**Hand-over after the aquarium visit**

The customer runs a shark tank, 34 m long and 9 m deep, with a floor of loose gravel, 6 mm and coarser. Divers clean it by hand. They want a water-powered robot that cleans the gravel floor by itself and sends the waste to the poolside. Others have asked too: reckon on 10 a year.

**The job**
- Run a distance preset by hand, anywhere from 2.5 to 5 m, return beside the last strip, and carry on unattended without winding up its hoses. At least 3 m a minute.
- Divers keep the last 0.6 m before the end walls.
- The gravel stays in the tank, and the robot must not dig itself in.
- Carry their camera dry, with a clear view: 0.25 kg, 48 mm across, 71 mm tall, 1/4-20 thread.

**The site**
- Sea water with animals: no electric drive, no oil, no copper or zinc in the water. A 12 V camera lead is allowed.
- Feed: 50 L/min at 0.5 MPa, relief valve at 0.55, strained to 0.1 mm, through 45 m of 25 mm hose.
- Suction: 70 L/min through a 38 mm hose.
- The viewing panels are acrylic. Nothing hard may touch them.

**Limits**
- 500 mm wide, 1.4 m long over everything rigid, and 450 mm high at any moment, because of rock ledges.
- 40 kg dry, for two people.
- It is hauled out by a line, with up to 450 N. Divers steady it by a handhold at the hose end, with up to 100 N across the line.

**Money:** 15,000 euros works cost each, and 8,000 euros for all tooling.

**Our means:** we build special machines, with our own machining, sheet-metal and welding shops. Foundries, moulders, printers, plastics formers, gear cutters, and rubber and spring makers are all within a day's drive.

**Design reasoning**

### What the tank decides

Only water may do work. Of the 50 L/min I give 18 to the drive, 23 to stirring the bed and 3 to control, 44 in all. I estimate that hose and fittings lose 0.19 MPa, so every force below is worked at 0.3 MPa. Steel trim weights set the weight under water to about 100 N. The load cases are travelling, turning, hauling out (450 N) and steadying by the hose end (100 N).

### Four choices

| Choice | Taken | Alternative | Why it loses |
|---|---|---|---|
| Ground contact | Two belts, 419 x 70 mm on the bed: 1.7 kPa | Four wheels 62 mm wide, 30 mm of contact each: 13 kPa | Digs in |
| Turning | Stand on a central foot and turn the hull | Skid steering: about 100 N x 0.419 m / 4 = 10 N m of scrubbing | Ploughs gravel; heading depends on slip |
| Power | Jet turbine and gears | Displacement motor: 4 N m at 0.3 MPa needs 84 cm³ a turn, though only 1.4 L/min at 17 rpm | Fine running gaps in gritty water, and a special build at ten a year: the cost aim rules it out |
| Control | Cams driven by the turbine | Poolside valves | Six more lines, each 45 m long |

### One jet, sixty to one

A 4 mm jet strikes a twelve-vane rotor at 26 mm radius: 0.3 kg/s x 24 m/s x 0.026 m = 0.19 N m at stall. I count on 0.17. Gears of 12:60, 15:60 and 14:42 teeth give 60:1. At 60 per cent efficiency, 6 N m reach the sprockets at stall. I expect 4 N m at 1000 rpm, which is 100 N of pull at the belt's 39.8 mm pitch radius. The belts should slip at about 4.4 N m, which spares the gears, but a blocked hull then digs in: a slip clutch set lower must be added.

The last mesh carries 6 N m / 31.5 mm = 190 N on a 14 mm face, about 26 MPa at the acetal roots.

The sprockets stand 20 mm above the idlers, so the belts climb in a ramp and the hull clears the lug tips by 31 mm.

### A clock made of gears

More stages on the same two shafts gear the cam shaft 5258:1 to the turbine. Half a cam turn equals 5258 / 2 / 60 x 0.25 m = 10.95 m of belt, or 16.4° a metre. Tracks and jets stop at 0°. The foot goes out at 5°, the hull turns from 20°, the foot comes in at 66°, and travel starts again at 85°. That leaves 95°, a run of 5.8 m. A second cam, set from a knob on the left side, holds the clutch open up to 60° longer and shortens the run to 2.1 m.

The turn cam has one lobe, so the hull turns right and left alternately and the hoses never wind up. The angle screw stops the rack when the pinion has turned 180.8°, and play takes about 0.6° of that. In gravel the hull may run on by 0 to 2°, so it ends 0.2 to 2.2° past half a turn. That moves a 5 m run 17 to 192 mm aside, less than the 200 mm hood but more than the 140 mm between its outer jets: how wide they stir must be tested. A stop at 182.5° would allow 3.9°, or 340 mm, and leave gravel uncleaned between the strips.

### Standing up and turning

| Motion | Needed | Given at 0.3 MPa |
|---|---|---|
| Lift, 50 mm bore, 80 mm stroke | 100 N and friction | 590 N |
| Turn, 40 mm pistons, rack, 30 mm pinion radius | about 5 N m | 377 N x 0.03 m = 11 N m |
| Clutch, ring piston 43 x 22 mm | 62 N of spring, 84 N at full travel | 320 N |

With the jets shut, I estimate that the pressure rises to 0.43 MPa, so the pieces must bear 16 N m in the turn and 460 N in the clutch. If the foot jams, 540 N on the pinion's 11 mm face gives about 65 MPa at its acetal roots, their yield stress: it needs a stronger material.

A square bar slides in the hollow lift rod, so the foot turns at any height. The foot travels from 33 mm above the lug tips to 47 below. With its 8 mm cleats sunk in, the tracks clear the bed by 39 mm.

### Stirring the bed, keeping the gravel

Six 2 mm nozzles aim 45° down and back under a hood. Soft skirts close the hood to 2 mm above the gravel once the lugs have sunk in 5 mm. Suction draws through a sloping 5 mm mesh, which holds back 6 mm gravel. The jets stop before the hood rises.

### Dry camera, soft hull

An acrylic dome is clamped on an O-ring. Closed-cell foam blocks line the sides, nose and rear corners at the hull's full width, and the run dial lies sunk in them. The block round the dial stands 12 mm proud: in a flush one the run knob's screw would lie only 1 mm below the face, and here it lies 13 mm below, so the 24.5 mm of foam would have to be squeezed to half.

Behind the hull, foam sleeves cover the hose pipe, its clamps and the handle, and foam caps cover the handle's knobs. Only the valve, the front clamp, the ends of tow arm and tow block, and the handle's middle are bare, and they lie inside the line from the rear corners to the padded handle, where no flat panel reaches. The steel ends 10 mm inside the last sleeve, which the turn can press on a wall with no more than 16 N m / 0.76 m = 21 N. This foam lifts the tail by 2 N, so the tow block is of steel, 0.24 kg heavier than one of PVC.

### Ten a year

Moulds for the gearbox's seven gear shapes alone would use up the tooling money, so nearly everything is cut from stock.

| Pieces | Material | Process | What it asks of the shape |
|---|---|---|---|
| Cover, dome | ASA, acrylic | Formed, one tool each | Draft of 3° and 4° |
| Hood | PA12 | Printed | Rails, bosses and outlet in one piece |
| Side plates, decks, manifold, valve block | PVC | Milled | Straight bores, flat faces |
| Gears, wheels, gearbox cheeks | Acetal | Turned, hobbed, milled | Stage wheels separate from their pinions, so the hob runs out |
| Shafts, rods, spools | 316 | Turned; running fits ground | Plain diameters |
| Guards, brackets, gear pan | 316 sheet | Laser cut, bent | Bend radius equal to thickness, cut edges broken 0.3 mm |
| Bumper blocks | Foam | Milled | Flat faces for bonding |
| Skirts, seams | Silicone, CR rubber | Cut flat | Constant thickness |

Belts, seals, fittings, nozzles, foam sleeves and caps, hand valve and jet valve are bought. Bearings are plain plastic, wetted by the tank.

### Hoses, assembly, service

Feed hose, waste hose, camera lead and recovery line are strapped together and floated, so they rise from the tail and stay out of the lane. The lead's 7.7 ohm at 0.3 A leave 9.7 V for the camera's regulator.

The gearbox is built first. The side plates, cross members and tracks go round it. The deck, with lift unit and hood, is lowered in, and the foot is pinned on from below. Feed line, bumpers, dome, cover, and hoses with their foam sleeves follow.

The filter slides out at the rear. A plug on the turbine case lets a key reach the rotor, but taking the case off means removing the right track and its plates.

### Check

| Target | Result | Verdict |
|---|---|---|
| Run 2.5 to 5 m | 2.1 to 5.8 m by gearing | Met; belt slip to be tested |
| 3 m/min | 4.2 at 1000 rpm, about 2.1 over a 5 m strip with its turn | To be tested; the customer must say which counts |
| End strip 0.6 m | 0.49 m when the nose stops 0.3 m short | To be tested |
| Gravel kept | 5 mm mesh | Met |
| No digging in | 1.7 kPa | To be tested; missed when blocked, until the slip clutch is in |
| Next strip beside the last | Starts on the last strip and ends 17 to 192 mm aside after 5 m, if the hull runs on by 0 to 2°; slip of the foot shifts it | To be tested |
| Hoses not wound up | Turns alternate | Met |
| Camera | 1/4-20 screw; 3 mm free under the dome, lens 48 mm above the collar | Fit and view met; dryness needs a leak test on each at 0.09 MPa (9 m) |
| No electric drive, oil, copper or zinc | Water drives; stainless steel, plastics and rubber in the water | Met |
| Feed 50 L/min | 44 L/min, by a short 13 mm hose joined to theirs | Met |
| Suction 70 L/min, 38 mm hose | 60 L/min, 38 mm tail | Met |
| Nothing hard on panels | Foam at nose and sides, 13 mm above the run knob's screw; foam on hose pipe, clamps and handle behind | To be tested; the bare dome and the cover's upper side edges need slip-on pads for hauling |
| 500 x 1400 x 450 mm | 456 x 1230 x 329, and 376 high on the foot | Met |
| 40 kg | About 30 kg estimated | To be weighed |
| 450 N hauling | About 54 MPa in the tow arm at the eye bolt, 94 at its neck if the line pulls straight up; yield is about 200 | Arm met; side pull on the eye bolt and the PVC deck's hold to be worked out |
| 100 N at the handle | 100 N x 251 mm / 186 mm³ = 135 MPa in the tow arm at the eye bolt, of the same 200 | Arm met in bending; deck as above; twist on the pipe threads to be tested |
| 15,000 and 8,000 euros | Served by stock material, two forming tools, a printed hood and six identical stage wheels | Not costed; to be priced before release |

I know of these weak spots:
- There is no feeler and no reverse. The hose pipe swings 760 mm round the foot with its foam, and the wall is only 780 mm away, so the run must be set with care. If it isn't, the foam meets the panel. Unequal slip also adds up from run to run, and 20 mm of it is enough: a feeler that ends the run must be added. A trial against a sheet of acrylic must show that sleeves, caps and the block round the run knob keep all steel off it.
- The foot holds about 7 N m in gravel, less than the drive can give, so the hull may run on by a degree or two. The angle screw is therefore set 1.7° back from the 182.5° that would suit a foot that holds: a run-on of 0 to 2° then ends a 5 m run 17 to 192 mm aside, only just within the 200 mm hood, at the cost of more strips. Trial strips in gravel must confirm this, and that right and left turns run on alike, or the strips slew round.
- Standing, the robot rights only about 9 N m, so the hoses must hang slack.
- The spools have 0.05 mm of play, but the feed is strained only to 0.1 mm. Grit can jam them, so the valve block needs a finer filter.
- At 9 m the water's 0.09 MPa thins soft foam and adds weight: the bumpers need a grade that resists it.
- The 304 springs and 301 circlip pit in sea water and must become 316.

design.py (build123d, millimetres) builds the pieces and their assembly, and ends with product, the parts list, where each made piece names the folder of its shop programs. Its other words: bodies: what moves as one, the first standing still; joins: how the copies of a body hold; joints: a tree, each at 0 in the pose drawn; holds_by: the pair that keeps a setting, or hand, or load; stops: copies that meet at the end of a range; couples: gears, screws, belts and cables; followers: pushed along until they touch; rolls: how it runs on the floor; springs: their two ends; cables: drawn only; order: each copy with the way it comes from, and how far; show: about six seconds of the product at work; along: threaded on before the wire is fixed; yearly: how many are made in a year; spec: the ratings, loads, sizes and flows of such a product; drives: what moves each axis; tools: tool points with their payload. Part 1 of 4:

FILE: design.py
"""Water-powered, tracked cleaner for the gravel bed of a large aquarium tank.

It runs a set distance, stands up on a central foot, turns, to the right and to the left by turns,
and runs on. One hose brings water for turbine, cylinders and jets; a second takes the waste. +X is forward.
It has no feeler and no reverse: the dial presets a run that ends 0.3 m or more short of a wall, since the padded hose pipe swings 760 mm round the foot.
"""
from dataclasses import dataclass
from math import acos, atan2, cos, degrees, hypot, pi, radians, sin, sqrt, tan

from build123d import *


# ---------------------------------------------------------------- sizes
# Bumper band
band_half, band_inner, band_top, band_bottom = 222, 121, 136, 70
band_round, band_heel, corner_round, end_round = 20, 10, 32, 12
block_pitch, side_blocks, nose_blocks, seam = 70, 10, 4, 3
band_mid, tail_length, end_block_t = 78, 126, 20
dial_proud = 12  # the block round the run knob stands this far out of the band, and so 13 above the knob's screw
band_height, block_length = band_top - band_bottom, block_pitch - seam
seams_half, nose_half = side_blocks * block_pitch / 2, nose_blocks * block_pitch / 2
corner_width = band_half - nose_half - seam / 2
tail_rod, tail_rod_z, block_dowel, dowel_x = (5, 120), (82, 106), (6, 30), 35  # rods and dowels that carry the tails

# Cover
cover_mid, cover_flat, cover_arc, cover_rise, cover_top = -16, 106, 215, 107, 235
cover_half, cover_wall, cover_round, cover_draft = 156, 3, 9, 3
arch_half, arch_rise, arch_z = 96, 40, 124
well_x, well_y, well_d, well_lip = -128, 113, 32, 38

# Dome and camera
dome_r, dome_top, dome_draft, dome_wall, dome_flange_r = 100, 329, 4, 4, 111
dome_floor, base_t, base_r, bolt_r = 222, 12, 125, 117
ring_t, ring_bore_r, collar_r, collar_top = 8, 103, 107, 236
dome_seal_r, dome_groove = 106, (4.7, 2.7)  # groove for a cord of 3.53
plinth_size, plinth_room, plinth_seam, plinth_vents = (55, 100, 26), (45, 76, 22), (13.5, 1, 0.6), (5, 8, 3.5, 18)  # seam: height, width, depth; vents: count, pitch, diameter, height
camera_d, camera_h, lens_d, lens_z, camera_foot, camera_window = 48, 71, 22, 36, 9, 20
board_size, board_radius, board_lift, board_pitch = (40, 68, 1.6), 2, 4, (31, 58)
plug_y, lead_at, gland_washer_t, lead_d = 16, (-62, -55), 1.2, 4
lead_clip_at, lead_clip_reach, lead_clip_t = (-170, -68), 8, 1.2
post_d, post_length, post_at = 12, 90, bolt_r / sqrt(2)

# Blue float
float_x, float_z, float_d, float_wall, float_half = 333, 173, 42, 3, 170
clip_y, clip_t, clip_d, clip_foot = 162, 10, 48, 30
bracket_t, bracket_half, bracket_web, bracket_wing = 3, 105, float_x + 17, 12
tongue_y, tongue_w, tongue_x = 60, 4, 294

# Feed line
feed_z, pipe_d, tail_d, feed_bore = 152, 17, 13, 10
tail_bead, bead_lead, bead_land = 14.6, 3, 1  # a bead on the hose tail, behind which the clamp sits
valve_x, valve_half, link_length, link_d, pipe_length, pipe_tail = -418, 22, 63, 20, 250, 40
pipe_thread, pipe_relief, pipe_x = 12, (14.8, 3), valve_x - valve_half + 10  # the hose pipe is screwed into the valve, under the link hose; relief: diameter, width
cross_x, cross_half, cross_lean, handle_rod, knob_d = -567, 42, 7, 115, 20  # the handle is clamped on the pipe, at any lean
cross_r, stud_threads = 13, (22, 12)
hose_stub, hose_float = 200, (50, 60)  # one float a metre carries hoses, lead and recovery line up from the tail, clear of the bed
# Foam on the hose pipe, its clamps and the handle: outside, bore, length, then width and depth of the room at the front
link_pad, pipe_pad, hose_pad, handle_grip = (40, 16.5, 77, 31, 30), (30, 16.5, 99), (40, 21.5, 49, 31, 35), (24, 7.5, 90, 14.2, 21.5)
knob_pad_d, knob_pad_t = 32, 6
eye_x, eye_size = -316, (36, 20, 20, 6, 13)  # DIN 580 M8: ring outside and inside, collar across and high, shank
tow_x, tow_size, arm_t, arm_w, saddle_x, saddle_size = -429, (90, 42, 10), 6, 40, -390, (10, 36, 28)
manifold_x, manifold_back, manifold_socket, manifold_arm, manifold_h, throttle_at = -246, 20, 20, 38, 40, 17
throttle_length, throttle_shut, throttle_set = 30, 22, (11, 11, 17)  # depths of the tips; jets, turbine, valves
jet_valve, jet_actuator, jet_plunger, jet_stroke = (44, 24), (34, 60, 26), (12, 58), 10  # body: long, across; actuator: across, top, pilot port; plunger: across, long
pilot_cylinder, pilot_piston, jet_stem_d = (25, 33, 57), (39, 5), 5  # cylinder: bore, floor, ceiling; piston: height on the plunger, thickness

# Frame
plate_t, inner_y, track_gap, track_w = 10, 108, 2, 70
deck_z, frame_rear, frame_front, main_deck_front, fore_deck_rear = 120, -268, 424, 131, 302
belly_z, plate_chin = 31, 74  # nothing rigid hangs lower: 26 above the bed once the lugs have sunk in
pilot_bore, pilot_d, pilot_length = 10, 9.95, 6
track_y = inner_y + plate_t + track_gap + track_w / 2
axle_length = track_w + 2 * track_gap
outer_y, edge_y, under_deck = inner_y + plate_t + axle_length, inner_y + plate_t / 2, deck_z - plate_t
guard_t, guard_y, guard_bottom, guard_tab = 1.5, (107, 209.5), 76, (124, 200)
edge_break = 0.3  # on the cut edges of guards, brackets and pan
guard_screws = (-320, well_x - band_mid, 0, band_mid - well_x, 320)
main_deck_screws, fore_deck_screws = (-190, -20, 115), (330,)
cross_d, crosses = 16, ((-52, 78), (95, 78), (355, 92), (388, 92))
sling_window = (28, 60)  # for a level lift, a sling round the front cross member joins the recovery line
stay_at = (410, 86)
weight_d, weights = 50, ((-10, 52), (130, 52))  # trimmed to about 100 N under water, centred over the foot

# Tracks, under water: T10 belts of 1250 on wheels of 25 teeth. Idlers and rollers run on the bed; the sprockets stand higher, and so does the hull
drive_x, drive_z, axle_z, lift_x = 280, 67, 47, 30
belt_length, belt_pitch, wheel_teeth, wheel_d, belt_tooth, belt_back_r, lugs = 1250, 10, 25, 77.7, 2.5, 42, 50
wheel_rim, wheel_waist, wheel_hub = 15, 44, 71.2  # grit passes through the waist, and the hub has room to swell between the plates
roller_d, roller_w, roller_waist, roller_bore, axle_d, rollers = wheel_d - 2 * belt_tooth, 62, 26, 12, 11.9, (-80, 60, 200)
belt_ramp, belt_wrap = hypot(drive_x - rollers[-1], drive_z - axle_z), wheel_teeth * belt_pitch
belt_runs = belt_length - belt_wrap - belt_ramp  # the upper and the lower run together
idler_x = rollers[-1] - (belt_runs ** 2 - belt_ramp ** 2) / (2 * (belt_runs + drive_x - rollers[-1]))
idler_end_d, take_up = 11.9, (-6, 4)  # the jack screws travel and back out under the tails
idler_spring, spring_x, spring_notch = (1.6, 10, 9, 32, 26), idler_x - 20, 17  # wire, outside, coils, free, fitted: two pull each idler with 130 N, and give way to a stone
drive_bore, drive_d, drive_half, bush_d = 15, 14.9, 202, 17
key_w, key_depth, keyway_r, sprocket_key = 5, 3, 9.8, 40  # DIN 6885

# Gearbox. Gears are (module, teeth, profile shift): 60:1 to the tracks, 5258:1 to the cams.
first_pinion, pinion, wheel = (1, 12, 0.3), (1, 15, 0.3), (1, 60, -0.3)
out_pinion, out_wheel, cam_pinion, cam_wheel, backlash = (1.5, 14, 0.3), (1.5, 42, -0.3), (1, 37, 0), (1, 38, 0), 0.12
face_w, out_w, cam_gear_w, stage, clusters, gear_washer = 8, 14, 10, 12, 6, 2
end_play, neck_d, neck_square, lay_spacer_d, out_y, out_hub = 0.3, 12.4, 11, 11, -20, (22, 20)
drive_pin_r, drive_flange_r, drive_flange_y, stay_t, stay_w, stay_eye = 9.5, 14, 8.5, 4, 14, 20
shaft_flat = (6, 0.5)  # length and depth, under each set screw of the turbine shaft
gear_bore, gear_shaft_d, turbine_bore, turbine_shaft_d, seat_depth = 8, 7.9, 6, 5.9, 7
left_y, right_y = -68, 92
lay_angle, cam_reach, turbine_angle = 110, 52, 100
pillar_d, pillars, cheek_screws = 12, ((122, 84), (325, 90), (274, 146)), (124, 310)
pan_t, pan_screw_y = 1, (left_y - plate_t / 2, right_y + plate_t / 2)
cheek_keel = ((112, 72), (240, belly_z + pan_t), (300, belly_z + pan_t), (336, 68))
cheek_crown = ((336, under_deck), (298, under_deck), (286, 156), (250, 172), (190, 172), (168, 146), (168, under_deck), (112, under_deck))
case_r, case_t, case_turn, case_bolt_r, case_corner = 42, 26, 30, 37.5, 5
chamber_r, chamber_depth, jet_r, jet_d = 33, 19, 26, 4
rotor_r, rotor_w, rotor_back, rotor_hub, vanes, vane_t, vane_root = 32, 18.4, 3, 16, 12, 2.5, 16
collar_w, collar_d, collar_screw, shaft_washer = 12, 25, (6, 8), (28, 15.2, 1)  # collar and set screw: DIN 705 A 15
thrust_collar_y, collar_pin = left_y - plate_t - end_play - collar_w, (4, 24)  # DIN 705 B, pinned: it takes the clutch piston's thrust

# Travel clutch: a spring holds the output wheel on three dogs, and a ring piston pushes it off them
sleeve_r, sleeve_t, dog_r, dog_d, dog_length, dog_reach, dog_slot, clutch_lift = 22, 10, 17.5, 5, 12, 3, (5.5, 60, 4), 4.5  # slot: width, degrees, depth
clutch_d, clutch_bore, clutch_core, clutch_base, clutch_depth, clutch_web, clutch_bolt_r = 50, 43, 22, 16, 14, 3, 17.5
lip_seal, clutch_spring = (3, 3, 3.6), (2, 20, 5, 36, 23)  # seal: height, width, groove; spring, guided by the shaft: wire, outside, coils, free, fitted

# Sequencer. Each half turn of the cam shaft, in degrees: the clutch opens and the jets shut at 0, the foot goes out at 5, the rack starts at 20,
# the foot comes in at 66, and tracks and jets start again at 85. The turn cam has one lobe, so the rack goes out in one half and back in the other.
cam_base_r, cam_top_r, cam_nose, cam_hub, cam_lead = 18, 26, 5, 20, 42  # lead: degrees still to run
lift_cam, turn_cam, clutch_cam = (2, 20, 32), (1, 140, 107), (2, 44, 39)  # lobes, dwell, middle of the lobe
run_lag, run_range, run_longest, metre = 15, 60, 95, 16.4  # degrees: the run cam is set up to 60 behind the clutch cam, for a run of 5.8 to 2.1 m
cam_tube_bore, run_rod_d, run_pin, run_notch = 4, 3.7, (2, 12, 1.5), (2.5, 0.8)  # pin: across, long, tip past the axis; notch in the cam shaft: width, floor
dial_y, dial_r, dial_t, run_knob_r, run_knob_t, run_slot = outer_y + plate_t + 1, 20, 9, 13, 6, (8.5, 4.2)  # slot: radius, width
tick, run_zero, dial_bay, dial_window, dial_notch = (1, 0.3), -15, 6, 26, 23  # tick: width, depth; radii of the openings in the left band and its guard
cam_w, split_cam_w, lane_pitch, first_lane, cam_pin_z, run_pin_z = 6, 4, 16, 11, 4, 10
run_cam_w = 3  # its lobes pass beside the output gears, with all end play taken up
valve_size, valve_gap, valve_port, spool_stroke = (68, 61, 32), 33, 34, cam_top_r - cam_base_r
spool_d, spool_neck, spool_nose, spool_land, valve_depth, spool_spring = 7.95, 5, 3.5, 5, 62, (0.7, 7.4, 8, 30, 21.5)

# Lift and turn
stroke, foot_z, foot_r, foot_t, foot_ring, foot_hub, foot_web = 80, 33, 100, 20, 76, 22, 6
cleats, cleat_h, cleat_t, foot_pin_d, foot_pin_length = 12, 8, 5, 5, 40  # weight and cleats bear at the rim: 7 N m in gravel
hub_z, foot_channel = 4, 8  # the channel through the rim lets drill and punch reach the pin
lift_bore, lift_barrel_d, rod_d, rod_end_d, rod_bore, square, square_bar = 50, 56, 19.9, 17.9, 14.5, 10, 9.93
square_chrome = 20  # microns of hard chrome, which bring the bar to 9.97: it slides under load in the steel rod, with no oil
gland_z, gland_d, gland_t, socket, tie_r = 54, 84, 16, 8, 35
rod_flange, piston_t, piston_recess, piston_land = (30, 2.5), 16, (15.5, 3, 4), 20.5  # recess: radius, depth below and above
spigot_d, spigot_bore = 20.9, 21  # the piston's seat on the rod
swivel_washer, circlip, plug_bore, plug_d, plug_length = (30, spigot_bore + 0.2, 1), (25, 19, 1.2), 15, 14.9, 24  # circlip DIN 471
lead_angle, lead_round = 20, 2  # lead-ins for the O-rings that slide onto the rod, ISO 3601-2
barrel_z = gland_z + gland_t
lift_length = stroke + piston_t
head_z, head_size, head_posts = barrel_z + lift_length - socket, (96, 126, 51), (20, 53)
turn_pinion, rack_z, rack_y, rack_d, rack_teeth = (2, 30, 0), 183, 36, 15.9, 21
turn_range = 180.8  # 0.2 over half a turn, and the drive's lost motion of 0.6; the hull runs on by up to 2 in gravel, so that each run lies beside the last. The angle screw sets it
turn_backlash, pinion_play = 0.08, 0.2  # room for the pinion to swell in water; lost motion then, in degrees: square 0.35, teeth 0.1, journals 0.15, foot none
pinion_w, pinion_hub, pinion_stub, pocket_d, lid_flange, lid_bolt_r = 11, (23.8, 11), (15.8, 8), 66, (86, 3), 38
turn_bore, turn_barrel_d, turn_length, turn_piston_t, turn_ties, cap_size = 40, 44, 112, 14, (19, 21), (52, 54, 24)
rack_length, rack_seat, pitch_r = 182, 2, turn_pinion[0] * turn_pinion[1] / 2
rack_home, rack_travel, rack_vent = pi * pitch_r / 2, radians(turn_range) * pitch_r, (14, 6)  # vent: beside the rack, diameter
square_z, square_depth = 72, 15
wet_play, lift_piston_d, turn_piston_d = 0.2, 49.6, 39.7  # acetal swells in water
turn_orifice = 1.4  # one in each cap: they set the speed of the turn

# Cleaning head
hood_x, hood_half, hood_bottom, hood_wall, hood_bead = (-262, -90), 100, belly_z, 3, (9, 10)
outlet_y, outlet_z, outlet_d, outlet_length = -45, 89, 38, 42  # tail for a hose of 38
screen_z, screen_slope, screen_span, screen_half, screen_t = 63, 17, (-16, 134), 96.6, 5
bar_side, bar_bevel, nozzles, nozzle_pitch, nozzle_aim = 28, 13, 6, 28, 45
skirt_z, skirt_t, skirt_screws, skirt_slot = (7, 44), 2, (-70, 0, 70), (10, 4)  # soft skirts close the hood to 2 above the bed, and slots set them 3 up or down
bar_x, bar_z = hood_x[1] - hood_wall - bar_side / 2, under_deck - hood_wall - bar_side / 2
bar_half = hood_half - hood_wall - 0.4

# Threads: pitch by major diameter. Pipe threads are ISO 228, sealed with PTFE tape.
G18, G14, G38, UNC14 = 9.73, 13.16, 16.66, 6.35
PITCH = {3: 0.5, 4: 0.7, 5: 0.8, 6: 1, 8: 1.25, 10: 1.5, 12: 1.5, UNC14: 1.27, G18: 0.907, G14: 1.337, G38: 1.337}
CLEAR = {3: 3.4, 4: 4.5, 5: 5.5, 6: 6.6, 8: 9, 10: 11}
SINK = {3: 6.7, 4: 9, 5: 11.2, 6: 13.5}
X, Y, Z = Vector(1, 0, 0), Vector(0, 1, 0), Vector(0, 0, 1)
ON_FLOOR, HANGING = (Align.CENTER, Align.CENTER, Align.MIN), (Align.CENTER, Align.CENTER, Align.MAX)
SIDES, FULL = (-1, 1), (0.05, 0.95)  # full: where the grooves of an ISO 8740 pin begin and end


# ---------------------------------------------------------------- features
@dataclass
class Bore:
    """A hole from its mouth along a way: plain, reamed (fit) or tapped, with a countersink or a counterbore (d, depth)."""
    at: tuple
    way: Vector
    d: float
    depth: float
    blind: bool = False
    flat: bool = False
    fit: bool = False
    tap: bool = False
    sink: float = 0
    recess: tuple = None
    run_out: float = 0  # how far the tap passes a hole that goes right through

    @property
    def core(self):
        return round((self.d - PITCH[self.d]) * 10) / 10 if self.tap else self.d

    @property
    def drilled(self):
        return self.depth + (2 * PITCH[self.d] if self.tap and self.blind else 0)


def tapped(at, way, d, depth, blind=True):
    return Bore(at, way, d, depth, blind=blind, tap=True)


def tapped_through(at, way, d, depth):
    return Bore(at, way, d, depth, tap=True, run_out=2 * PITCH[d])


def reamed(at, way, d, depth, blind=False):
    return Bore(at, way, d, depth, blind=blind, flat=blind, fit=True, sink=d + 1)


def passage(at, way, d, depth):
    return Bore(at, way, d, depth, blind=True)


def drill(bores):
    """Cuts the holes from the part that is being built."""
    for b in bores:
        with Locations(Plane(b.at, z_dir=-b.way)):
            Cylinder(b.d / 2, b.depth, align=HANGING, mode=Mode.SUBTRACT)
            if b.drilled > b.depth:
                Cylinder(b.core / 2, b.drilled, align=HANGING, mode=Mode.SUBTRACT)
            if b.recess:
                Cylinder(b.recess[0] / 2, b.recess[1], align=HANGING, mode=Mode.SUBTRACT)
            if b.sink:
                Cone(b.d / 2, b.sink / 2, (b.sink - b.d) / 2, align=HANGING, mode=Mode.SUBTRACT)
            if b.blind and not b.flat:
                with Locations((0, 0, -b.drilled)):
                    Cone(0, b.core / 2, b.core / 2 / tan(radians(59)), align=HANGING, mode=Mode.SUBTRACT)


def outline(corners, plane=Plane.XY):
    """A face through corners (u, v); a third number chamfers that corner, or rounds it if negative."""
    with BuildSketch() as sketch:
        with BuildLine():
            Polyline(*[c[:2] for c in corners], close=True)
        make_face()
        for u, v, size in (c for c in corners if len(c) > 2):
            corner = sketch.vertices().sort_by_distance((u, v, 0))[0]
            chamfer(corner, size) if size > 0 else fillet(corner, -size)
    face = sketch.face()
    return plane * (face if face.normal_at().Z > 0 else -face)


def turn(section):
    """Revolves a half section of (radius, z) corners."""
    revolve(outline(section, Plane.XZ), Axis.Z)


def groove(r, bottom_r, z, width):
    """The corners of a groove in a section that runs along +Z; a negative width for one that runs back."""
    return [(r, z - width / 2), (bottom_r, z - width / 2), (bottom_r, z + width / 2), (r, z + width / 2)]


def tube_section(d, bore, length, edge=0.5):
    return [(bore / 2, 0, edge), (d / 2, 0, edge), (d / 2, length, edge), (bore / 2, length, edge)]


def bar_section(d, length, edge=0.5):
    return [(0, 0), (d / 2, 0, edge), (d / 2, length, edge), (0, length)]


def piloted_section(d, length, edge=0.5):
    """A bar with a pilot at each end."""
    return [(0, -pilot_length), (pilot_d / 2, -pilot_length, 0.5), (pilot_d / 2, 0), (d / 2, 0, edge), (d / 2, length, edge), (pilot_d / 2, length), (pilot_d / 2, length + pilot_length, 0.5), (0, length + pilot_length)]


def beaded(tip, way):
    """The corners of a hose tail's bead, from its tip; way is the sense in which the tail goes on."""
    return [(tail_d / 2 - 0.4, tip), (tail_bead / 2, tip + way * bead_lead), (tail_bead / 2, tip + way * (bead_lead + bead_land)), (tail_d / 2, tip + way * (bead_lead + bead_land))]


def beside(line, by):
    """A chain of corners moved to its right."""
    normals = [(Vector(b) - Vector(a)).normalized().cross(Z) for a, b in zip(line, line[1:])]
    return [tuple(Vector(p) + (a + b) * by / (1 + a.dot(b)))[:2] for p, a, b in zip(line, normals[:1] + normals, normals + normals[-1:])]


def bent(line, t, plane):
    """The edge of sheet t thick along a centre line, with an inner bend radius of t."""
    with BuildLine() as path:
        FilletPolyline(*line, radius=1.5 * t)
    with BuildSketch() as sketch:
        trace(path.line, line_width=t)
    return plane * sketch.sketch


def break_cut_edges(sheet, t):
    """Breaks the cut edges on both faces of the sheet, t thick, that is being built."""
    def is_square(edge):
        a, b = (face.normal_at(edge @ 0.5) for face in sheet.faces() if edge in face.edges())
        return abs(a.dot(b)) < 0.5
    chamfer([edge for edge in sheet.edges() if is_square(edge) and abs(edge.length - t) > 0.001], edge_break)


def polar(r, angle, about=(0, 0)):
    return about[0] + r * cos(radians(angle)), about[1] + r * sin(radians(angle))


def circle_of(r, count, start=0):
    return [polar(r, start + 360 * k / count) for k in range(count)]


def corners_of(u, v):
    return [(a * u, b * v) for a in SIDES for b in SIDES]


def tip_r(gear):
    m, teeth, shift = gear
    return m * (teeth / 2 + 1 + shift)


def centres(a, b):
    return a[0] * (a[1] + b[1]) / 2


def cut_teeth(gear, z0, z1, play=backlash):
    """Cuts involute gaps, 20 degrees, into the blank between two heights; a tooth stands on +X."""
    m, teeth, shift = gear
    r, involute = m * teeth / 2, lambda angle: tan(angle) - angle
    base, root, past = r * cos(radians(20)), r - m * (1.25 - shift), tip_r(gear) + 0.1 * m
    half_tooth = (m * (pi / 2 + 2 * shift * tan(radians(20))) - play) / (2 * r) + involute(radians(20))
    start = max(base, root)
    flank = [polar(q, degrees(pi / teeth - half_tooth + involute(acos(base / q)))) for q in (start + (past - start) * k / 4 for k in range(5))]
    foot = [(u * root / start, v * root / start) for u, v in flank[:1]]
    with BuildSketch() as gap:
        with BuildLine():
            for side in SIDES:
                Spline([(u, side * v) for u, v in flank])
                if root < base:
                    Line(*[(u, side * v) for u, v in foot + flank[:1]])
            for (u, v), middle in ((foot[0], root), (flank[-1], past)):
                ThreePointArc((u, -v), (middle, 0), (u, v))
        make_face()
    with BuildSketch() as gaps:
        with PolarLocations(0, teeth, 180 / teeth):
            add(gap.sketch)
    extrude(Pos(0, 0, z0) * gaps.sketch, z1 - z0, dir=Z, mode=Mode.SUBTRACT)


def cut_keyway(z0, z1):
    with Locations((keyway_r / 2, 0, z0)):
        Box(keyway_r, key_w, z1 - z0, align=ON_FLOOR, mode=Mode.SUBTRACT)


def both_ends(d, depth, length):
    return [tapped((0, 0, 0), Z, d, depth), tapped((0, 0, length), -Z, d, depth)]


def turned(section, bores=()):
    with BuildPart() as piece:
        turn(section)
        drill(bores)
    return piece.part


def plate(corners, t, bores=()):
    with BuildPart() as piece:
        extrude(outline(corners), t)
        drill(bores)
    return piece.part


def rectangle(u0, u1, v0, v1, r=0):
    return [(u, v, -r) if r else (u, v) for u, v in ((u0, v0), (u1, v0), (u1, v1), (u0, v1))]


def centred(size, r=0):
    return rectangle(-size[0] / 2, size[0] / 2, -size[1] / 2, size[1] / 2, r)


# ---------------------------------------------------------------- cover
cover_height = cover_top - band_top
cover_windows = [((-cover_mid, 0), 2 * collar_r + 2), *[((well_x - cover_mid, s * well_y), well_d + 1.5) for s in SIDES]]
tongue_z = float_z - clip_foot - bracket_t / 2
cover_bores = [Bore((cover_flat + cover_arc, s * tongue_y, tongue_z - band_top), -X, 7, 10) for s in SIDES]  # for the float bracket's tongues


def cover_body(inset, bottom=0):
    """The solid under the cover's skin, or under a surface that far inside it."""
    with BuildPart() as body:
        with BuildSketch(Plane.XZ):
            with Locations((0, cover_height - cover_rise)):
                with GridLocations(2 * cover_flat, 0, 2, 1):
                    Ellipse(cover_arc - inset, cover_rise - inset)
                Rectangle(2 * cover_flat, 2 * (cover_rise - inset))
        extrude(amount=cover_half + 5, both=True)
        flank = [(cover_half - inset - z * tan(radians(cover_draft)), z) for z in (bottom, cover_height + 5)]
        extrude(outline([*flank, *[(-y, z) for y, z in reversed(flank)]], Plane.YZ), cover_flat + cover_arc + 5, both=True, mode=Mode.INTERSECT)
        fillet([e for e in body.edges() if abs(e.center().Y) > cover_half - 20 and e.center().Z > bottom + 1], cover_round - inset)
    return body.part


def make_cover():
    with BuildPart() as cover:
        add(cover_body(0))
        add(cover_body(cover_wall, -2), mode=Mode.SUBTRACT)
        for at, d in cover_windows:
            with Locations((*at, cover_height)):
                Cylinder(d / 2, 30, mode=Mode.SUBTRACT)
        with BuildSketch(Plane.YZ.offset(-cover_flat)):
            with Locations((0, arch_z - band_top)):
                Ellipse(arch_half, arch_rise)
        extrude(amount=-cover_arc - 5, mode=Mode.SUBTRACT)
        drill(cover_bores)
    return cover.part


well_z = deck_z + guard_t + post_length
well_h = cover_top + 0.1 - well_z
well_section = [(CLEAR[4] / 2, 0), (well_d / 2, 0, 1), (well_d / 2, well_h), (well_lip / 2, well_h), (well_lip / 2, well_h + 1.5, 0.8), (well_d / 2 - 2, well_h + 1.5, 0.5), (well_d / 2 - 2, 4), (CLEAR[4] / 2, 4)]
post_section, post_bores = bar_section(post_d, post_length), both_ends(4, 14, post_length)


def make_well():
    return turned(well_section)


def make_post():
    return turned(post_section, post_bores)


# ---------------------------------------------------------------- dome and camera
def dome_corners(r, root):
    """Half of the dome's surface of radius r, from the crown to its root: the sphere runs out in a drafted cone."""
    centre = dome_top - dome_r - dome_floor
    x, z = polar(r, dome_draft, (0, centre))
    return (0, centre + r), polar(r, 45, (0, centre)), (x, z), (x + (z - root) * tan(radians(dome_draft)), root)


def dome_body(inset, rim_r, bottom):
    """The solid under the dome's outer surface, or under one that far inside it."""
    root = dome_wall - inset
    crown, shoulder, waist, foot = dome_corners(dome_r - inset, root)
    with BuildPart() as body:
        with BuildSketch(Plane.XZ) as half:
            with BuildLine():
                ThreePointArc(crown, shoulder, waist)
                Polyline(waist, foot, (rim_r, root), (rim_r, bottom), (0, bottom), crown)
            make_face()
            fillet(half.vertices().sort_by_distance((*foot, 0))[0], 2 + inset)
        revolve(axis=Axis.Z)
    return body.part


def make_dome():
    with BuildPart() as dome:
        add(dome_body(0, dome_flange_r, -1))
        add(dome_body(dome_wall, base_r, -2), mode=Mode.SUBTRACT)
    return dome.part


ring_bolts, ring_mounts = circle_of(bolt_r, 8, 22.5), corners_of(post_at, post_at)
ring_section = [(dome_flange_r + 0.5, 0), (base_r, 0), (base_r, ring_t), (collar_r, ring_t), (collar_r, collar_top - dome_floor), (ring_bore_r, collar_top - dome_floor), (ring_bore_r, dome_wall), (dome_flange_r + 0.5, dome_wall)]
ring_bores = [Bore((*p, ring_t), -Z, CLEAR[4], ring_t, recess=(8, 4.2)) for p in ring_bolts + ring_mounts]
board_holes = corners_of(board_pitch[0] / 2, board_pitch[1] / 2)
plinth_screws = [(0, s * (plinth_size[1] + plinth_room[1]) / 4) for s in SIDES]
base_bores = [*[tapped_through((*p, 0), -Z, 4, base_t) for p in ring_bolts], *[Bore((*p, 0), -Z, CLEAR[4], base_t) for p in ring_mounts],
              *[tapped((*p, 0), -Z, 3, 7.5) for p in board_holes + plinth_screws],
              tapped_through((*lead_at, 0), -Z, 12, base_t)]  # cable gland M12 x 1.5


def make_dome_ring():
    return turned(ring_section, ring_bores)


def make_dome_base():
    with BuildPart() as base:
        Cylinder(base_r, base_t, align=HANGING)
        with BuildSketch():
            Circle(dome_seal_r + dome_groove[0] / 2)
            Circle(dome_seal_r - dome_groove[0] / 2, mode=Mode.SUBTRACT)
        extrude(amount=-dome_groove[1], mode=Mode.SUBTRACT)
        drill(base_bores)
    return base.part


plinth_bores = [*[Bore((*p, plinth_size[2]), -Z, CLEAR[3], plinth_size[2], recess=(6.5, 7)) for p in plinth_screws],
                Bore((0, 0, plinth_size[2]), -Z, CLEAR[6], 4),  # camera foot, 1/4-20 UNC
                Bore((0, -plug_y, plinth_size[2]), -Z, 12, 4)]
plinth_vent_bores = [Bore((-plinth_size[0] / 2, plinth_vents[1] * (k - plinth_vents[0] + 2), plinth_vents[3]), X, plinth_vents[2], 6) for k in range(plinth_vents[0])]
plinth_notch = (-plug_y, 14, 11.5)  # way for the lead: place, width, height


def make_plinth():
    with BuildPart() as plinth:
        extrude(outline(centred(plinth_size, 3)), plinth_size[2])
        extrude(outline(centred(plinth_room, 4.5)), plinth_room[2], mode=Mode.SUBTRACT)
        with Locations((-plinth_size[0] / 2, plinth_notch[0], 0)):
            Box(20, *plinth_notch[1:], align=ON_FLOOR, mode=Mode.SUBTRACT)
        with BuildSketch(Plane.XY.offset(plinth_seam[0])):
            Rectangle(plinth_size[0] + 2, plinth_size[1] + 2)
            RectangleRounded(plinth_size[0] - 2 * plinth_seam[2], plinth_size[1] - 2 * plinth_seam[2], 3 - plinth_seam[2], mode=Mode.SUBTRACT)
        extrude(amount=plinth_seam[1] / 2, both=True, mode=Mode.SUBTRACT)
        drill(plinth_bores + plinth_vent_bores)
    return plinth.part


def make_camera_board():
    return plate(centred(board_size, board_radius), board_size[2], [Bore((*p, 0), Z, 3.2, board_size[2]) for p in board_holes])


# ---------------------------------------------------------------- bumper band
nose_section, tail_section = ([(0, 0), (length, 0, -band_heel), (length, band_height, -band_round), (0, band_height)] for length in (corner_width, tail_length))
lining = (guard_y[1], deck_z + guard_t - band_bottom)
side_section = [(band_inner, lining[1]), lining, (lining[0], 0), (band_half, 0, -band_heel), (band_half, band_height, -band_round), (band_inner, band_height)]
end_block_outline = centred((tail_length, band_height), band_round)
tail_rod_y, dowel_depth = guard_y[1] - guard_t - tail_rod[0] / 2, 12
dowel_seats = [(tail_length / 2 + s * dowel_x, band_height / 2) for s in SIDES]
end_block_bores = [passage((s * dowel_x, 0, 0), Z, block_dowel[0] + 0.3, dowel_depth + 0.5) for s in SIDES]


def tail_bores(hand):
    return [*[passage((0, hand * (tail_rod_y - nose_half - seam / 2), z - band_bottom), X, tail_rod[0] + 0.3, tail_rod[1] / 2 + 1) for z in tail_rod_z],
            *[passage((x, 0, z), hand * Y, block_dowel[0] + 0.3, block_dowel[1] - dowel_depth - seam + 0.5) for x, z in dowel_seats]]


def make_side_block():
    with BuildPart() as block:
        extrude(outline(side_section), block_length)
    return block.part


def dial_arch(r):
    """An opening round the dial, open below; the origin is on the cam shaft."""
    with BuildSketch() as arch:
        Circle(r)
        Rectangle(2 * r, r, align=(Align.CENTER, Align.MAX))
    return arch.sketch


def dial_seat():
    """Where the cam shaft meets the dial block: above its underside, and from its rear end."""
    return cam_at[1] - band_bottom, cam_at[0] - (band_mid - seams_half + dial_bay * block_pitch + seam / 2)


def make_dial_block():
    # Two bays long, on the left side; it stands proud of the band, with a ramp at each end, and the dial lies sunk in it
    half, length = band_half + dial_proud, block_length + block_pitch
    plan = [(0, -1), (band_half - 1, -1), (half, dial_proud), (half, length - dial_proud), (band_half - 1, length + 1), (0, length + 1)]
    with BuildPart() as block:
        extrude(outline([(half if u == band_half else u, v, *r) for u, v, *r in side_section]), length)
        extrude(outline(plan, Plane.XZ), band_height + 1, both=True, mode=Mode.INTERSECT)
        extrude(Plane((half, *dial_seat()), x_dir=-Z, z_dir=X) * dial_arch(dial_window), -(half - lining[0]), mode=Mode.SUBTRACT)
    return block.part


def make_nose_block():
    with BuildPart() as block:
        extrude(outline(nose_section), block_length)
    return block.part


def corner_block(length):
    with BuildPart() as block:
        extrude(outline([(0, 0), (length, 0), (length, corner_width, -corner_round), (0, corner_width)]), band_height)
        for level, radius in ((-1, band_round), (0, band_heel)):
            fillet([e for e in block.edges().group_by(Axis.Z)[level] if min(e.center().X, e.center().Y) > 1], radius)
    return block.part


def make_nose_corner():
    return corner_block(corner_width)


def make_right_tail():
    with BuildPart() as block:
        add(corner_block(tail_length))
        drill(tail_bores(1))
    return block.part


def make_left_tail():
    with BuildPart() as block:
        add(mirror(make_right_tail(), Plane.XZ, mode=Mode.PRIVATE))
    return block.part


def make_end_block():
    with BuildPart() as block:
        extrude(outline(end_block_outline), end_block_t)
        fillet(block.edges().group_by(Axis.Z)[-1], end_round)
        drill(end_block_bores)
    return block.part


def make_side_seam():
    return plate(side_section, seam)


def make_nose_seam():
    return plate(nose_section, seam)


def make_tail_seam():
    return plate(tail_section, seam, [Bore((*p, 0), Z, block_dowel[0] + 0.3, seam) for p in dowel_seats])


def make_tail_rod():
    with BuildPart() as rod:
        Cylinder(tail_rod[0] / 2, tail_rod[1])
    return rod.part


# The steel guard over each track carries the band's blocks
guard_half, guard_end = (frame_front - frame_rear) / 2, seams_half + seam / 2 - guard_t / 2
guard_across = [(guard_y[0], guard_t / 2), (guard_y[1] - guard_t / 2, guard_t / 2), (guard_y[1] - guard_t / 2, guard_bottom - deck_z)]
guard_along = [(-guard_end, guard_bottom - deck_z), (-guard_end, guard_t / 2), (guard_end, guard_t / 2), (guard_end, guard_bottom - deck_z)]
guard_bores = [Bore((x, edge_y, guard_t), -Z, CLEAR[4], guard_t) for x in guard_screws]


def guard_notch():
    """Room for the dial, with the pointer that it is read by."""
    with BuildSketch() as notch:
        add(dial_arch(dial_notch))
        add(outline([(0, dial_r + 0.5), (2.5, dial_notch + 1), (-2.5, dial_notch + 1)]), mode=Mode.SUBTRACT)
    return notch.face()


def make_track_guard():
    with BuildPart() as guard:
        extrude(bent(guard_across, guard_t, Plane.YZ), guard_half, both=True)
        extrude(bent(guard_along, guard_t, Plane.XZ.offset(-guard_tab[0])), guard_tab[1] - guard_tab[0], dir=Y)
        extrude(Plane((cam_at[0] - band_mid, guard_y[1], cam_at[1] - deck_z), x_dir=X, z_dir=-Y) * guard_notch(), guard_t, dir=-Y, mode=Mode.SUBTRACT)
        break_cut_edges(guard, guard_t)
        drill(guard_bores)
    return guard.part


nose_width, nose_x = 2 * guard_y[0] - 4, band_mid + guard_end
nose_line = [(nose_x - 24, guard_t / 2), (nose_x, guard_t / 2), (nose_x, guard_bottom - deck_z)]
nose_bores = [Bore((nose_x - 16, y, guard_t), -Z, CLEAR[4], guard_t) for y in (-80, 0, 80)]


def make_nose_bracket():
    with BuildPart() as bracket:
        extrude(bent(nose_line, guard_t, Plane.XZ), nose_width / 2, both=True)
        break_cut_edges(bracket, guard_t)
        drill(nose_bores)
    return bracket.part


# ---------------------------------------------------------------- blue float
float_bore, cement_gap = float_d - 2 * float_wall, 0.15
float_cap_section = [(0, float_d / 2 + 1), (float_d / 2, float_d / 2 + 1, -(float_d / 2 - 1)), (float_d / 2, 0), (float_bore / 2 - cement_gap, 0), (float_bore / 2 - cement_gap, -12, 1), (0, -12)]
clip_bores = [tapped_through((0, -clip_foot, clip_t / 2), Y, 4, clip_foot - float_d / 2 + 1)]
bracket_line = [(tongue_x, tongue_z), (bracket_web, tongue_z), (bracket_web, deck_z + bracket_t / 2), (bracket_web + 22, deck_z + bracket_t / 2)]
bracket_half_plan = [(bracket_line[-1][0], bracket_half), (float_x + bracket_wing, bracket_half), (float_x + bracket_wing, clip_y + 7), (float_x - bracket_wing, clip_y + 7),
                     (float_x - bracket_wing, tongue_y + tongue_w / 2), (tongue_x, tongue_y + tongue_w / 2), (tongue_x, tongue_y - tongue_w / 2), (float_x - bracket_wing, tongue_y - tongue_w / 2)]
bracket_plan = bracket_half_plan + [(x, -y) for x, y in reversed(bracket_half_plan)]
bracket_feet = [Bore((bracket_web + 14, s * 55, deck_z + bracket_t), -Z, CLEAR[4], bracket_t) for s in SIDES]
bracket_wings = [Bore((float_x, s * clip_y, tongue_z - bracket_t / 2), Z, CLEAR[4], bracket_t) for s in SIDES]


def make_float_tube():
    with BuildPart() as tube:
        with BuildSketch():
            Circle(float_d / 2)
            Circle(float_bore / 2, mode=Mode.SUBTRACT)
        extrude(amount=float_half, both=True)
    return tube.part


def make_float_cap():
    return turned(float_cap_section)


def make_float_clip():
    with BuildPart() as clip:
        with BuildSketch() as ring:
            Circle(clip_d / 2)
            with Locations((0, -clip_foot / 2)):
                Rectangle(2 * bracket_wing, clip_foot)
            fillet([v for v in ring.vertices() if -clip_foot + 1 < v.Y < -1], 3.5)
            Circle(float_d / 2 + cement_gap, mode=Mode.SUBTRACT)
        extrude(amount=clip_t)
        drill(clip_bores)
    return clip.part


def make_float_bracket():
    with BuildPart() as bracket:
        extrude(bent(bracket_line, bracket_t, Plane.XZ), clip_y + 7, both=True)
        extrude(outline(bracket_plan), float_z, mode=Mode.INTERSECT)
        break_cut_edges(bracket, bracket_t)
        drill(bracket_feet + bracket_wings)
    return bracket.part


# ---------------------------------------------------------------- feed line
port_z = feed_z - deck_z - arm_t
manifold_half = [(manifold_arm, manifold_arm, -4), (-manifold_back, manifold_arm, -4), (-manifold_back, arm_w / 2, -7), (-manifold_back - manifold_socket, arm_w / 2, -4)]
manifold_plan = manifold_half + [(x, -y, r) for x, y, r in reversed(manifold_half)]
pipe_socket = Bore((-manifold_back - manifold_socket, 0, port_z), X, pipe_d + 0.1, manifold_socket, sink=pipe_d + 1.1)  # takes the pipe's bending off the thread
manifold_inlet = tapped((-manifold_back, 0, port_z), X, G38, 12)
manifold_outlets = [tapped((manifold_arm, 0, port_z), -X, G14, 10), tapped((0, -manifold_arm, port_z), Y, G14, 10), tapped((0, manifold_arm, port_z), -Y, G18, 8)]  # jets, turbine, valves
manifold_throttles = [tapped((*p, manifold_h), -Z, 10, throttle_shut) for p in ((throttle_at, 0), (0, -throttle_at), (0, throttle_at))]
manifold_mounts = [Bore((x, s * 28, manifold_h), -Z, CLEAR[4], manifold_h) for x in (-13, 28) for s in SIDES]
manifold_bores = [pipe_socket, manifold_inlet, passage(manifold_inlet.at, X, 15, manifold_back + 5), *manifold_outlets, Bore((manifold_arm, 0, port_z), -X, 8, manifold_arm + manifold_back), Bore((0, -manifold_arm, port_z), Y, 8, 2 * manifold_arm), *manifold_throttles, *manifold_mounts]
saddle_bolts, tow_bolt = [(saddle_x, s * 13) for s in SIDES], (tow_x - 32, 0)
arm_half = [(manifold_x + manifold_arm, manifold_arm, -4), (manifold_x - manifold_back, manifold_arm, -4), (manifold_x - manifold_back, arm_w / 2, -6), (tow_x - 42, arm_w / 2, -4)]
arm_outline = arm_half + [(x, -y, r) for x, y, r in reversed(arm_half)]
arm_bores = [*[Bore((manifold_x + b.at[0], b.at[1], 0), Z, CLEAR[4], arm_t) for b in manifold_mounts], *[Bore((*p, 0), Z, CLEAR[4], arm_t) for p in (*saddle_bolts, tow_bolt)],
             Bore((eye_x, 0, 0), Z, CLEAR[8], arm_t)]
tow_bores = [*[Bore((x - tow_x, y, 0), Z, CLEAR[4], tow_size[2]) for x, y in saddle_bolts], tapped_through((tow_bolt[0] - tow_x, 0, 0), Z, 4, tow_size[2])]
saddle_axis = feed_z - deck_z - arm_t - tow_size[2]
saddle_outline = [(-saddle_size[1] / 2, 0), (saddle_size[1] / 2, 0), (saddle_size[1] / 2, saddle_size[2], -12), (-saddle_size[1] / 2, saddle_size[2], -12)]
saddle_bores = [Bore((0, saddle_axis, saddle_size[0]), -Z, pipe_d + 0.2, saddle_size[0]), *[tapped((y, 0, saddle_size[0] / 2), Y, 4, 10.5) for _, y in saddle_bolts]]
hose_pipe_section = [(feed_bore / 2, 0), (G38 / 2, 0, 1), *groove(G38 / 2, pipe_relief[0] / 2, pipe_thread + pipe_relief[1] / 2, pipe_relief[1]), (pipe_d / 2, pipe_thread + pipe_relief[1] + 1),
                     (pipe_d / 2, pipe_length, 0.5), (tail_d / 2, pipe_length), *beaded(pipe_length + pipe_tail, -1)[::-1], (feed_bore / 2, pipe_length + pipe_tail)]
cross_half_section = [(0, cross_half), (7, cross_half, 1), (7, 20), (cross_r, 9)]
cross_section = [(r, -z, *edge) for r, z, *edge in cross_half_section] + cross_half_section[::-1]
stud_root = pipe_d / 2 + stud_threads[0]  # the studs' plain shanks take the bending, and their tips clamp the pipe
cross_bores = [Bore((cross_r, 0, 0), -X, pipe_d + 0.2, 2 * cross_r), *[Bore((0, 0, s * cross_half), -s * Z, 8.1, cross_half - stud_root) for s in SIDES],
               *[tapped_through((0, 0, s * stud_root), -s * Z, 8, stud_root - 6) for s in SIDES]]


def make_manifold():
    return plate(manifold_plan, manifold_h, manifold_bores)


def make_tow_arm():
    return plate(arm_outline, arm_t, arm_bores)


def make_tow_block():
    return plate(centred(tow_size, 5), tow_size[2], tow_bores)


def make_pipe_saddle():
    return plate(saddle_outline, saddle_size[0], saddle_bores)


def make_hose_pipe():
    return turned(hose_pipe_section)


def make_handle_cross():
    return turned(cross_section, cross_bores)


# ---------------------------------------------------------------- frame and tracks
# The gearbox's axes as (x, z). The lay pin and the cam shaft carry the loose gears by turns.
drive_at = (drive_x, drive_z)
out_centres, stack_centres = centres(out_pinion, out_wheel), centres(pinion, wheel)
lay_at = polar(out_centres, lay_angle, drive_at)
cam_angle = lay_angle + degrees(acos((out_centres ** 2 + cam_reach ** 2 - stack_centres ** 2) / (2 * out_centres * cam_reach)))
cam_at = polar(cam_reach, cam_angle, drive_at)
turbine_at = polar(centres(first_pinion, wheel), turbine_angle, cam_at)


def side_outline(top):
    heel = [(frame_rear, axle_z + spring_notch / 2), (spring_x, axle_z + spring_notch / 2, -3.2), (spring_x, belly_z, -8)]  # its rear face is the idler spring's seat
    return [(drive_x + 26, belly_z, -20), (drive_x + 72, plate_chin, -20), (frame_front, plate_chin, -6), *top, *heel]


def through_plate(at, d):
    return Bore((*at, plate_t), -Z, d, plate_t)


def pilot_seat(at):
    return reamed((*at, plate_t), -Z, pilot_bore, plate_t)


inner_outline = side_outline([(frame_front, under_deck), (fore_deck_rear - 4, under_deck, -3.5), (fore_deck_rear - 4, deck_z), (main_deck_front + 4, deck_z), (main_deck_front + 4, under_deck, -3.5), (frame_rear, under_deck)])
outer_outline = side_outline([(frame_front, deck_z), (frame_rear, deck_z)])
axles = [*[(x, axle_z) for x in rollers], stay_at]
track_ties = [*axles, *weights]
jack_bore = Bore((spring_x, axle_z, plate_t / 2), X, CLEAR[5], idler_x + take_up[0] - spring_x)
side_bores = [*[through_plate(p, CLEAR[6]) for p in axles], *[pilot_seat(p) for p in weights], jack_bore, through_plate(cam_at, gear_bore + 1)]
outer_bores = [reamed((drive_x, drive_z, plate_t), -Z, bush_d, plate_t), *side_bores]  # the drive shaft runs in the outer plates and the cheeks, and passes the inner plates freely
edge_screws = [*main_deck_screws, *fore_deck_screws, *[band_mid + x for x in guard_screws]]
inner_bores = [through_plate((drive_x, drive_z), bush_d), *side_bores, *[pilot_seat(p) for p in crosses],
               *[tapped((x, deck_z, plate_t / 2), -Y, 4, 21) if main_deck_front < x < fore_deck_rear else tapped((x, under_deck, plate_t / 2), -Y, 4, 12) for x in edge_screws]]


def idler_slot():
    with BuildSketch() as slot:
        with Locations((idler_x + sum(take_up) / 2, axle_z)):
            SlotCenterToCenter(take_up[1] - take_up[0], idler_end_d + 0.2)
    return slot.face()


def side_plate(corners, bores):
    with BuildPart() as side:
        extrude(outline(corners), plate_t)
        extrude(idler_slot(), plate_t, mode=Mode.SUBTRACT)
        drill(bores)
    return side.part


def make_inner_plate():
    return side_plate(inner_outline, inner_bores)


def make_outer_plate():
    return side_plate(outer_outline, outer_bores)


def deck_edge(x0, x1, sunk):
    """A deck's own countersunk screws, and the holes through which the guards' screws pass."""
    return [*[Bore((x, s * edge_y, 0), -Z, CLEAR[4], plate_t, sink=SINK[4]) for x in sunk for s in SIDES],
            *[Bore((band_mid + x, s * edge_y, 0), -Z, CLEAR[4], plate_t) for x in guard_screws if x0 < band_mid + x < x1 for s in SIDES]]


def in_deck(at, d):
    return Bore((*at[:2], 0), -Z, d, plate_t)


hood_screws = [*[(hood_x[0] + 8, s * (hood_half - 8)) for s in SIDES], *[(hood_x[1] + 6, s * 55) for s in SIDES]]
lift_posts = [(lift_x + x, y) for x, y in corners_of(*head_posts)]
deck_half = inner_y + plate_t + 1.5
main_deck_outline, fore_deck_outline = rectangle(frame_rear, main_deck_front, -deck_half, deck_half, 4), rectangle(fore_deck_rear, frame_front, -deck_half, deck_half, 4)
main_deck_windows = [((lift_x, 0), gland_d + 2), ((bar_x, 0), 26), ((lift_x, -84), 22)]  # lift cylinder, jet feed, tube to the gland
fore_deck_window = [(crosses[-1][0] + u, v, r) for u, v, r in centred(sling_window, 6)]
main_deck_bores = [*deck_edge(frame_rear, main_deck_front, main_deck_screws), *[in_deck((cheek_screws[0], y), CLEAR[5]) for y in pan_screw_y],
                   *[in_deck(p, CLEAR[4]) for p in ring_mounts + hood_screws], *[in_deck(p, CLEAR[6]) for p in lift_posts],
                   *[tapped_through((manifold_x + b.at[0], b.at[1], 0), -Z, 4, plate_t) for b in manifold_mounts], tapped_through((*lead_clip_at, 0), -Z, 4, plate_t)]
fore_deck_bores = [*deck_edge(fore_deck_rear, frame_front, fore_deck_screws), *[in_deck((cheek_screws[1], y), CLEAR[5]) for y in pan_screw_y],
                   *[tapped_through((*b.at[:2], 0), -Z, 4, plate_t) for b in nose_bores + bracket_feet]]


def deck(corners, windows, bores):
    with BuildPart() as piece:
        extrude(outline(corners), -plate_t)
        for at, d in windows:
            with Locations(at):
                Cylinder(d / 2, plate_t, align=HANGING, mode=Mode.SUBTRACT)
        drill(bores)
    return piece.part


def make_main_deck():
    return deck(main_deck_outline, main_deck_windows, main_deck_bores)


def make_fore_deck():
    with BuildPart() as piece:
        add(deck(fore_deck_outline, [], fore_deck_bores))
        extrude(outline(fore_deck_window), -plate_t, mode=Mode.SUBTRACT)
    return piece.part


cross_member_section, weight_section = piloted_section(cross_d, 2 * inner_y), piloted_section(weight_d, axle_length, 1)
cross_member_bores, weight_bores = ([tapped((0, 0, -pilot_length), Z, 6, 16), tapped((0, 0, length + pilot_length), -Z, 6, 16)] for length in (2 * inner_y, axle_length))
axle_section, axle_bores = bar_section(axle_d, axle_length), both_ends(6, 12, axle_length)
idler_axle_half = [(0, axle_length / 2 + plate_t), (idler_end_d / 2, axle_length / 2 + plate_t, 0.5), (idler_end_d / 2, axle_length / 2), (drive_d / 2, axle_length / 2, 0.3)]
idler_axle_bores = [tapped_through((-idler_end_d / 2, 0, s * (axle_length + plate_t) / 2), X, 5, idler_end_d) for s in SIDES]
roller_half = [(roller_bore / 2, axle_length / 2 - end_play, 0.5), (10, axle_length / 2 - end_play, 0.5), (10, roller_w / 2), (roller_d / 2, roller_w / 2, 2),
               (roller_d / 2, roller_w / 2 - wheel_rim), (roller_waist / 2, roller_w / 2 - wheel_rim)]
wheel_half = [(drive_bore / 2, wheel_hub / 2, 0.5), (12, wheel_hub / 2), (12, track_w / 2), (wheel_d / 2, track_w / 2, 0.5), (wheel_d / 2, track_w / 2 - wheel_rim), (wheel_waist / 2, track_w / 2 - wheel_rim)]
idler_axle_section, roller_section, wheel_section = ([(r, -z, *edge) for r, z, *edge in half] + half[::-1] for half in (idler_axle_half, roller_half, wheel_half))

wheel_gap = [(wheel_d / 2 - 3, -2.4, -1.6), (wheel_d / 2 + 1, -3.8), (wheel_d / 2 + 1, 3.8), (wheel_d / 2 - 3, 2.4, -1.6)]  # T10 tooth gap


def make_cross_member():
    return turned(cross_member_section, cross_member_bores)


def make_axle():
    return turned(axle_section, axle_bores)


def make_trim_weight():
    return turned(weight_section, weight_bores)


def make_idler_axle():
    return turned(idler_axle_section, idler_axle_bores)


def make_roller():
    return turned(roller_section)


def make_idler():
    with BuildPart() as idler:
        turn(wheel_section)
        with BuildSketch():
            with PolarLocations(0, wheel_teeth):
                add(outline(wheel_gap))
        extrude(amount=track_w / 2, both=True, mode=Mode.SUBTRACT)
    return idler.part


def make_sprocket():
    with BuildPart() as sprocket:
        add(make_idler())
        cut_keyway(-wheel_hub / 2, wheel_hub / 2)
    return sprocket.part


drive_keyways = [(s * track_y, sprocket_key) for s in SIDES]
drive_shaft_bores = [Bore((drive_d / 2, 0, y), -X, d, drive_d, fit=True) for y, d in ((out_y - sleeve_t / 2, dog_d), (thrust_collar_y + collar_w / 2, collar_pin[0]))]
drive_shaft_section = [(r, z - drive_half, *edge) for r, z, *edge in bar_section(drive_d, 2 * drive_half)]


def make_drive_shaft():
    with BuildPart() as shaft:
        turn(drive_shaft_section)
        with BuildSketch(Plane.YZ.offset(drive_d / 2 - key_depth)):
            for y, length in drive_keyways:
                with Locations((0, y)):
                    SlotOverall(length, key_w, rotation=90)
        extrude(amount=key_depth, mode=Mode.SUBTRACT)
        drill(drive_shaft_bores)
    return shaft.part


# ---------------------------------------------------------------- gearbox, turbine and sequencer
cluster_axes = [(cam_at, lay_at)[k % 2] for k in range(clusters)]
*cluster_y, cam_wheel_y = [k * stage + gear_washer * (k > 0) for k in range(clusters + 1)]
gearbox_w = right_y - left_y
valve_front = cam_at[0] - valve_gap
valve_bolts = [(8, -10), (62, -10)]  # behind the block's front, and in height from the spools
case_bolts = circle_of(case_bolt_r, 4, 45)


def on_keel(a, b, share):
    """A place on the cheeks' lower edge, and the way into them."""
    a, b = Vector(cheek_keel[a]), Vector(cheek_keel[b])
    return a + (b - a) * share, Z.cross(b - a).normalized()


pan_seats = [on_keel(0, 1, 0.4), on_keel(2, 3, 0.5)]
cheek_outline = [(*p, -3.5) for p in (*cheek_keel, *cheek_crown)]


def cheek_bores(inner):
    """The holes that both cheeks have; inner is the height of the face toward the gears."""
    way = Z if inner == 0 else -Z
    return [reamed((*drive_at, inner), way, drive_bore, plate_t), reamed((*lay_at, inner), way, gear_bore, seat_depth, blind=True),
            *[Bore((*p, plate_t - inner), -way, CLEAR[5], plate_t, sink=SINK[5]) for p in pillars],
            *[tapped((x, under_deck, plate_t / 2), -Y, 5, 11.5) for x in cheek_screws], *[tapped((p.X, p.Y, plate_t / 2), into, 4, 10.5) for p, into in pan_seats]]


valve_screw_bores = [Bore((valve_front - s, cam_at[1] + h, plate_t), -Z, CLEAR[5], plate_t, sink=SINK[5]) for s, h in valve_bolts]
clutch_screw_bores = [Bore((*polar(clutch_bolt_r, a, drive_at), plate_t), -Z, CLEAR[4], plate_t, sink=SINK[4]) for a in (30, 150, 270)]
left_cheek_bores = [*cheek_bores(0), reamed((*cam_at, 0), Z, gear_bore, seat_depth, blind=True), reamed((*turbine_at, 0), Z, turbine_bore, plate_t), *valve_screw_bores, *clutch_screw_bores,
                    *[tapped_through((turbine_at[0] + u, turbine_at[1] + v, 0), Z, 4, plate_t) for u, v in case_bolts],
                    *[Bore((*polar(20, a, turbine_at), 0), Z, 12, plate_t) for a in (0, 90, 180)]]  # the turbine's exhaust flushes the gears
right_cheek_bores = [*cheek_bores(plate_t), reamed((*cam_at, plate_t), -Z, gear_bore, plate_t), reamed((*turbine_at, plate_t), -Z, turbine_bore, seat_depth, blind=True)]
pillar_section, pillar_bores = bar_section(pillar_d, gearbox_w), both_ends(5, 12, gearbox_w)
pan_line = beside([cheek_crown[-1], *cheek_keel, cheek_crown[0]], pan_t / 2)  # the pan shuts the case up to the decks; the exhaust leaves it upward, under the cover
pan_y = (left_y - plate_t, right_y + plate_t)
pan_bores = [Bore((p.X - into.X * pan_t, y, p.Y - into.Y * pan_t), Vector(into.X, 0, into.Y), CLEAR[4], pan_t) for p, into in pan_seats for y in pan_screw_y]


def make_turbine_cheek():
    return plate(cheek_outline, plate_t, left_cheek_bores)


def make_plain_cheek():
    return plate(cheek_outline, plate_t, right_cheek_bores)


def make_pillar():
    return turned(pillar_section, pillar_bores)


def make_gear_pan():
    with BuildPart() as pan:
        extrude(bent(pan_line, pan_t, Plane.XZ.offset(-pan_y[0])), pan_y[1] - pan_y[0], dir=Y)
        break_cut_edges(pan, pan_t)
        drill(pan_bores)
    return pan.part


# Each gear is a turned blank and rows of teeth (gear, from, to). A cluster's wheel sits on a square of its pinion, so that the hob can run out.
neck_r, gear_end = neck_d / 2, 2 * stage - end_play
wheel_row, cluster_pinion_teeth = [(wheel, 0, face_w)], [(pinion, stage, gear_end)]
cluster_pinion_section = [(gear_bore / 2, 0, 0.5), (neck_r, 0, 0.5), (neck_r, stage), (tip_r(pinion), stage), (tip_r(pinion), gear_end), (gear_bore / 2, gear_end, 0.5)]
cluster_wheel_section = rectangle(neck_square / 2, tip_r(wheel), 0, face_w)
cluster_wheel_bores = [Bore((*p, 0), Z, 3.1, face_w) for p in circle_of(drive_pin_r, 2)]
output_pinion_teeth = [(out_pinion, out_y, out_y + out_w)]
output_pinion_section = [(gear_bore / 2, out_y, 0.5), (tip_r(out_pinion), out_y), (tip_r(out_pinion), out_y + out_w), (neck_r, out_y + out_w), (neck_r, drive_flange_y),
                         (drive_flange_r, drive_flange_y, 0.5), (drive_flange_r, cluster_y[1], 0.5), (gear_bore / 2, cluster_y[1], 0.5)]
output_pinion_bores = [Bore((*p, cluster_y[1]), -Z, 3, cluster_y[1] - drive_flange_y, fit=True) for p in circle_of(drive_pin_r, 2)]
cam_wheel_length, cam_pinion_length = (right_y - end_play - y for y in (cam_wheel_y, cluster_y[-1]))
cam_pinion_teeth, cam_wheel_teeth = [(cam_pinion, stage, stage + cam_gear_w)], [(cam_wheel, 0, cam_gear_w)]
cam_pinion_section = [(gear_bore / 2, 0, 0.5), (neck_r, 0, 0.5), (neck_r, stage), (tip_r(cam_pinion), stage), (tip_r(cam_pinion), stage + cam_gear_w), (cam_hub / 2, stage + cam_gear_w),
                      (cam_hub / 2, cam_pinion_length, 0.5), (gear_bore / 2, cam_pinion_length, 0.5)]
cam_wheel_section = [(gear_bore / 2, 0, 0.5), (tip_r(cam_wheel), 0), (tip_r(cam_wheel), cam_gear_w), (cam_hub / 2, cam_gear_w), (cam_hub / 2, cam_wheel_length, 0.5), (gear_bore / 2, cam_wheel_length, 0.5)]
shear_pin_z = cam_wheel_length - cam_pin_z  # two acetal pins, one in each wall of the shaft: they shear at 3 N m, before the teeth give
cam_wheel_bores = [Bore((cam_hub / 2, 0, shear_pin_z), -X, 3, cam_hub, fit=True)]
output_wheel_teeth = [(out_wheel, 0, out_w)]
output_wheel_section = [(drive_bore / 2, 0, 0.5), (tip_r(out_wheel), 0), (tip_r(out_wheel), out_w), (out_hub[0] / 2, out_w), (out_hub[0] / 2, out_hub[1], 0.5), (drive_bore / 2, out_hub[1], 0.5)]
dog_angles = (30, 150, 270)
turbine_pinion_teeth = [(first_pinion, 0, face_w)]
turbine_pinion_section = [(turbine_bore / 2, -18, 0.5), (7, -18, 0.5), (7, -10), (4.8, -10), (4.8, 0), (tip_r(first_pinion), 0), (tip_r(first_pinion), face_w), (turbine_bore / 2, face_w, 0.5)]
pinion_screw_z, rotor_screw_z = -14, 12
turbine_pinion_bores = [tapped_through((7, 0, pinion_screw_z), -X, 3, 5)]


def gear_piece(section, rows, bores=()):
    with BuildPart() as gear:
        turn(section)
        for row in rows:
            cut_teeth(*row)
        drill(bores)
    return gear.part
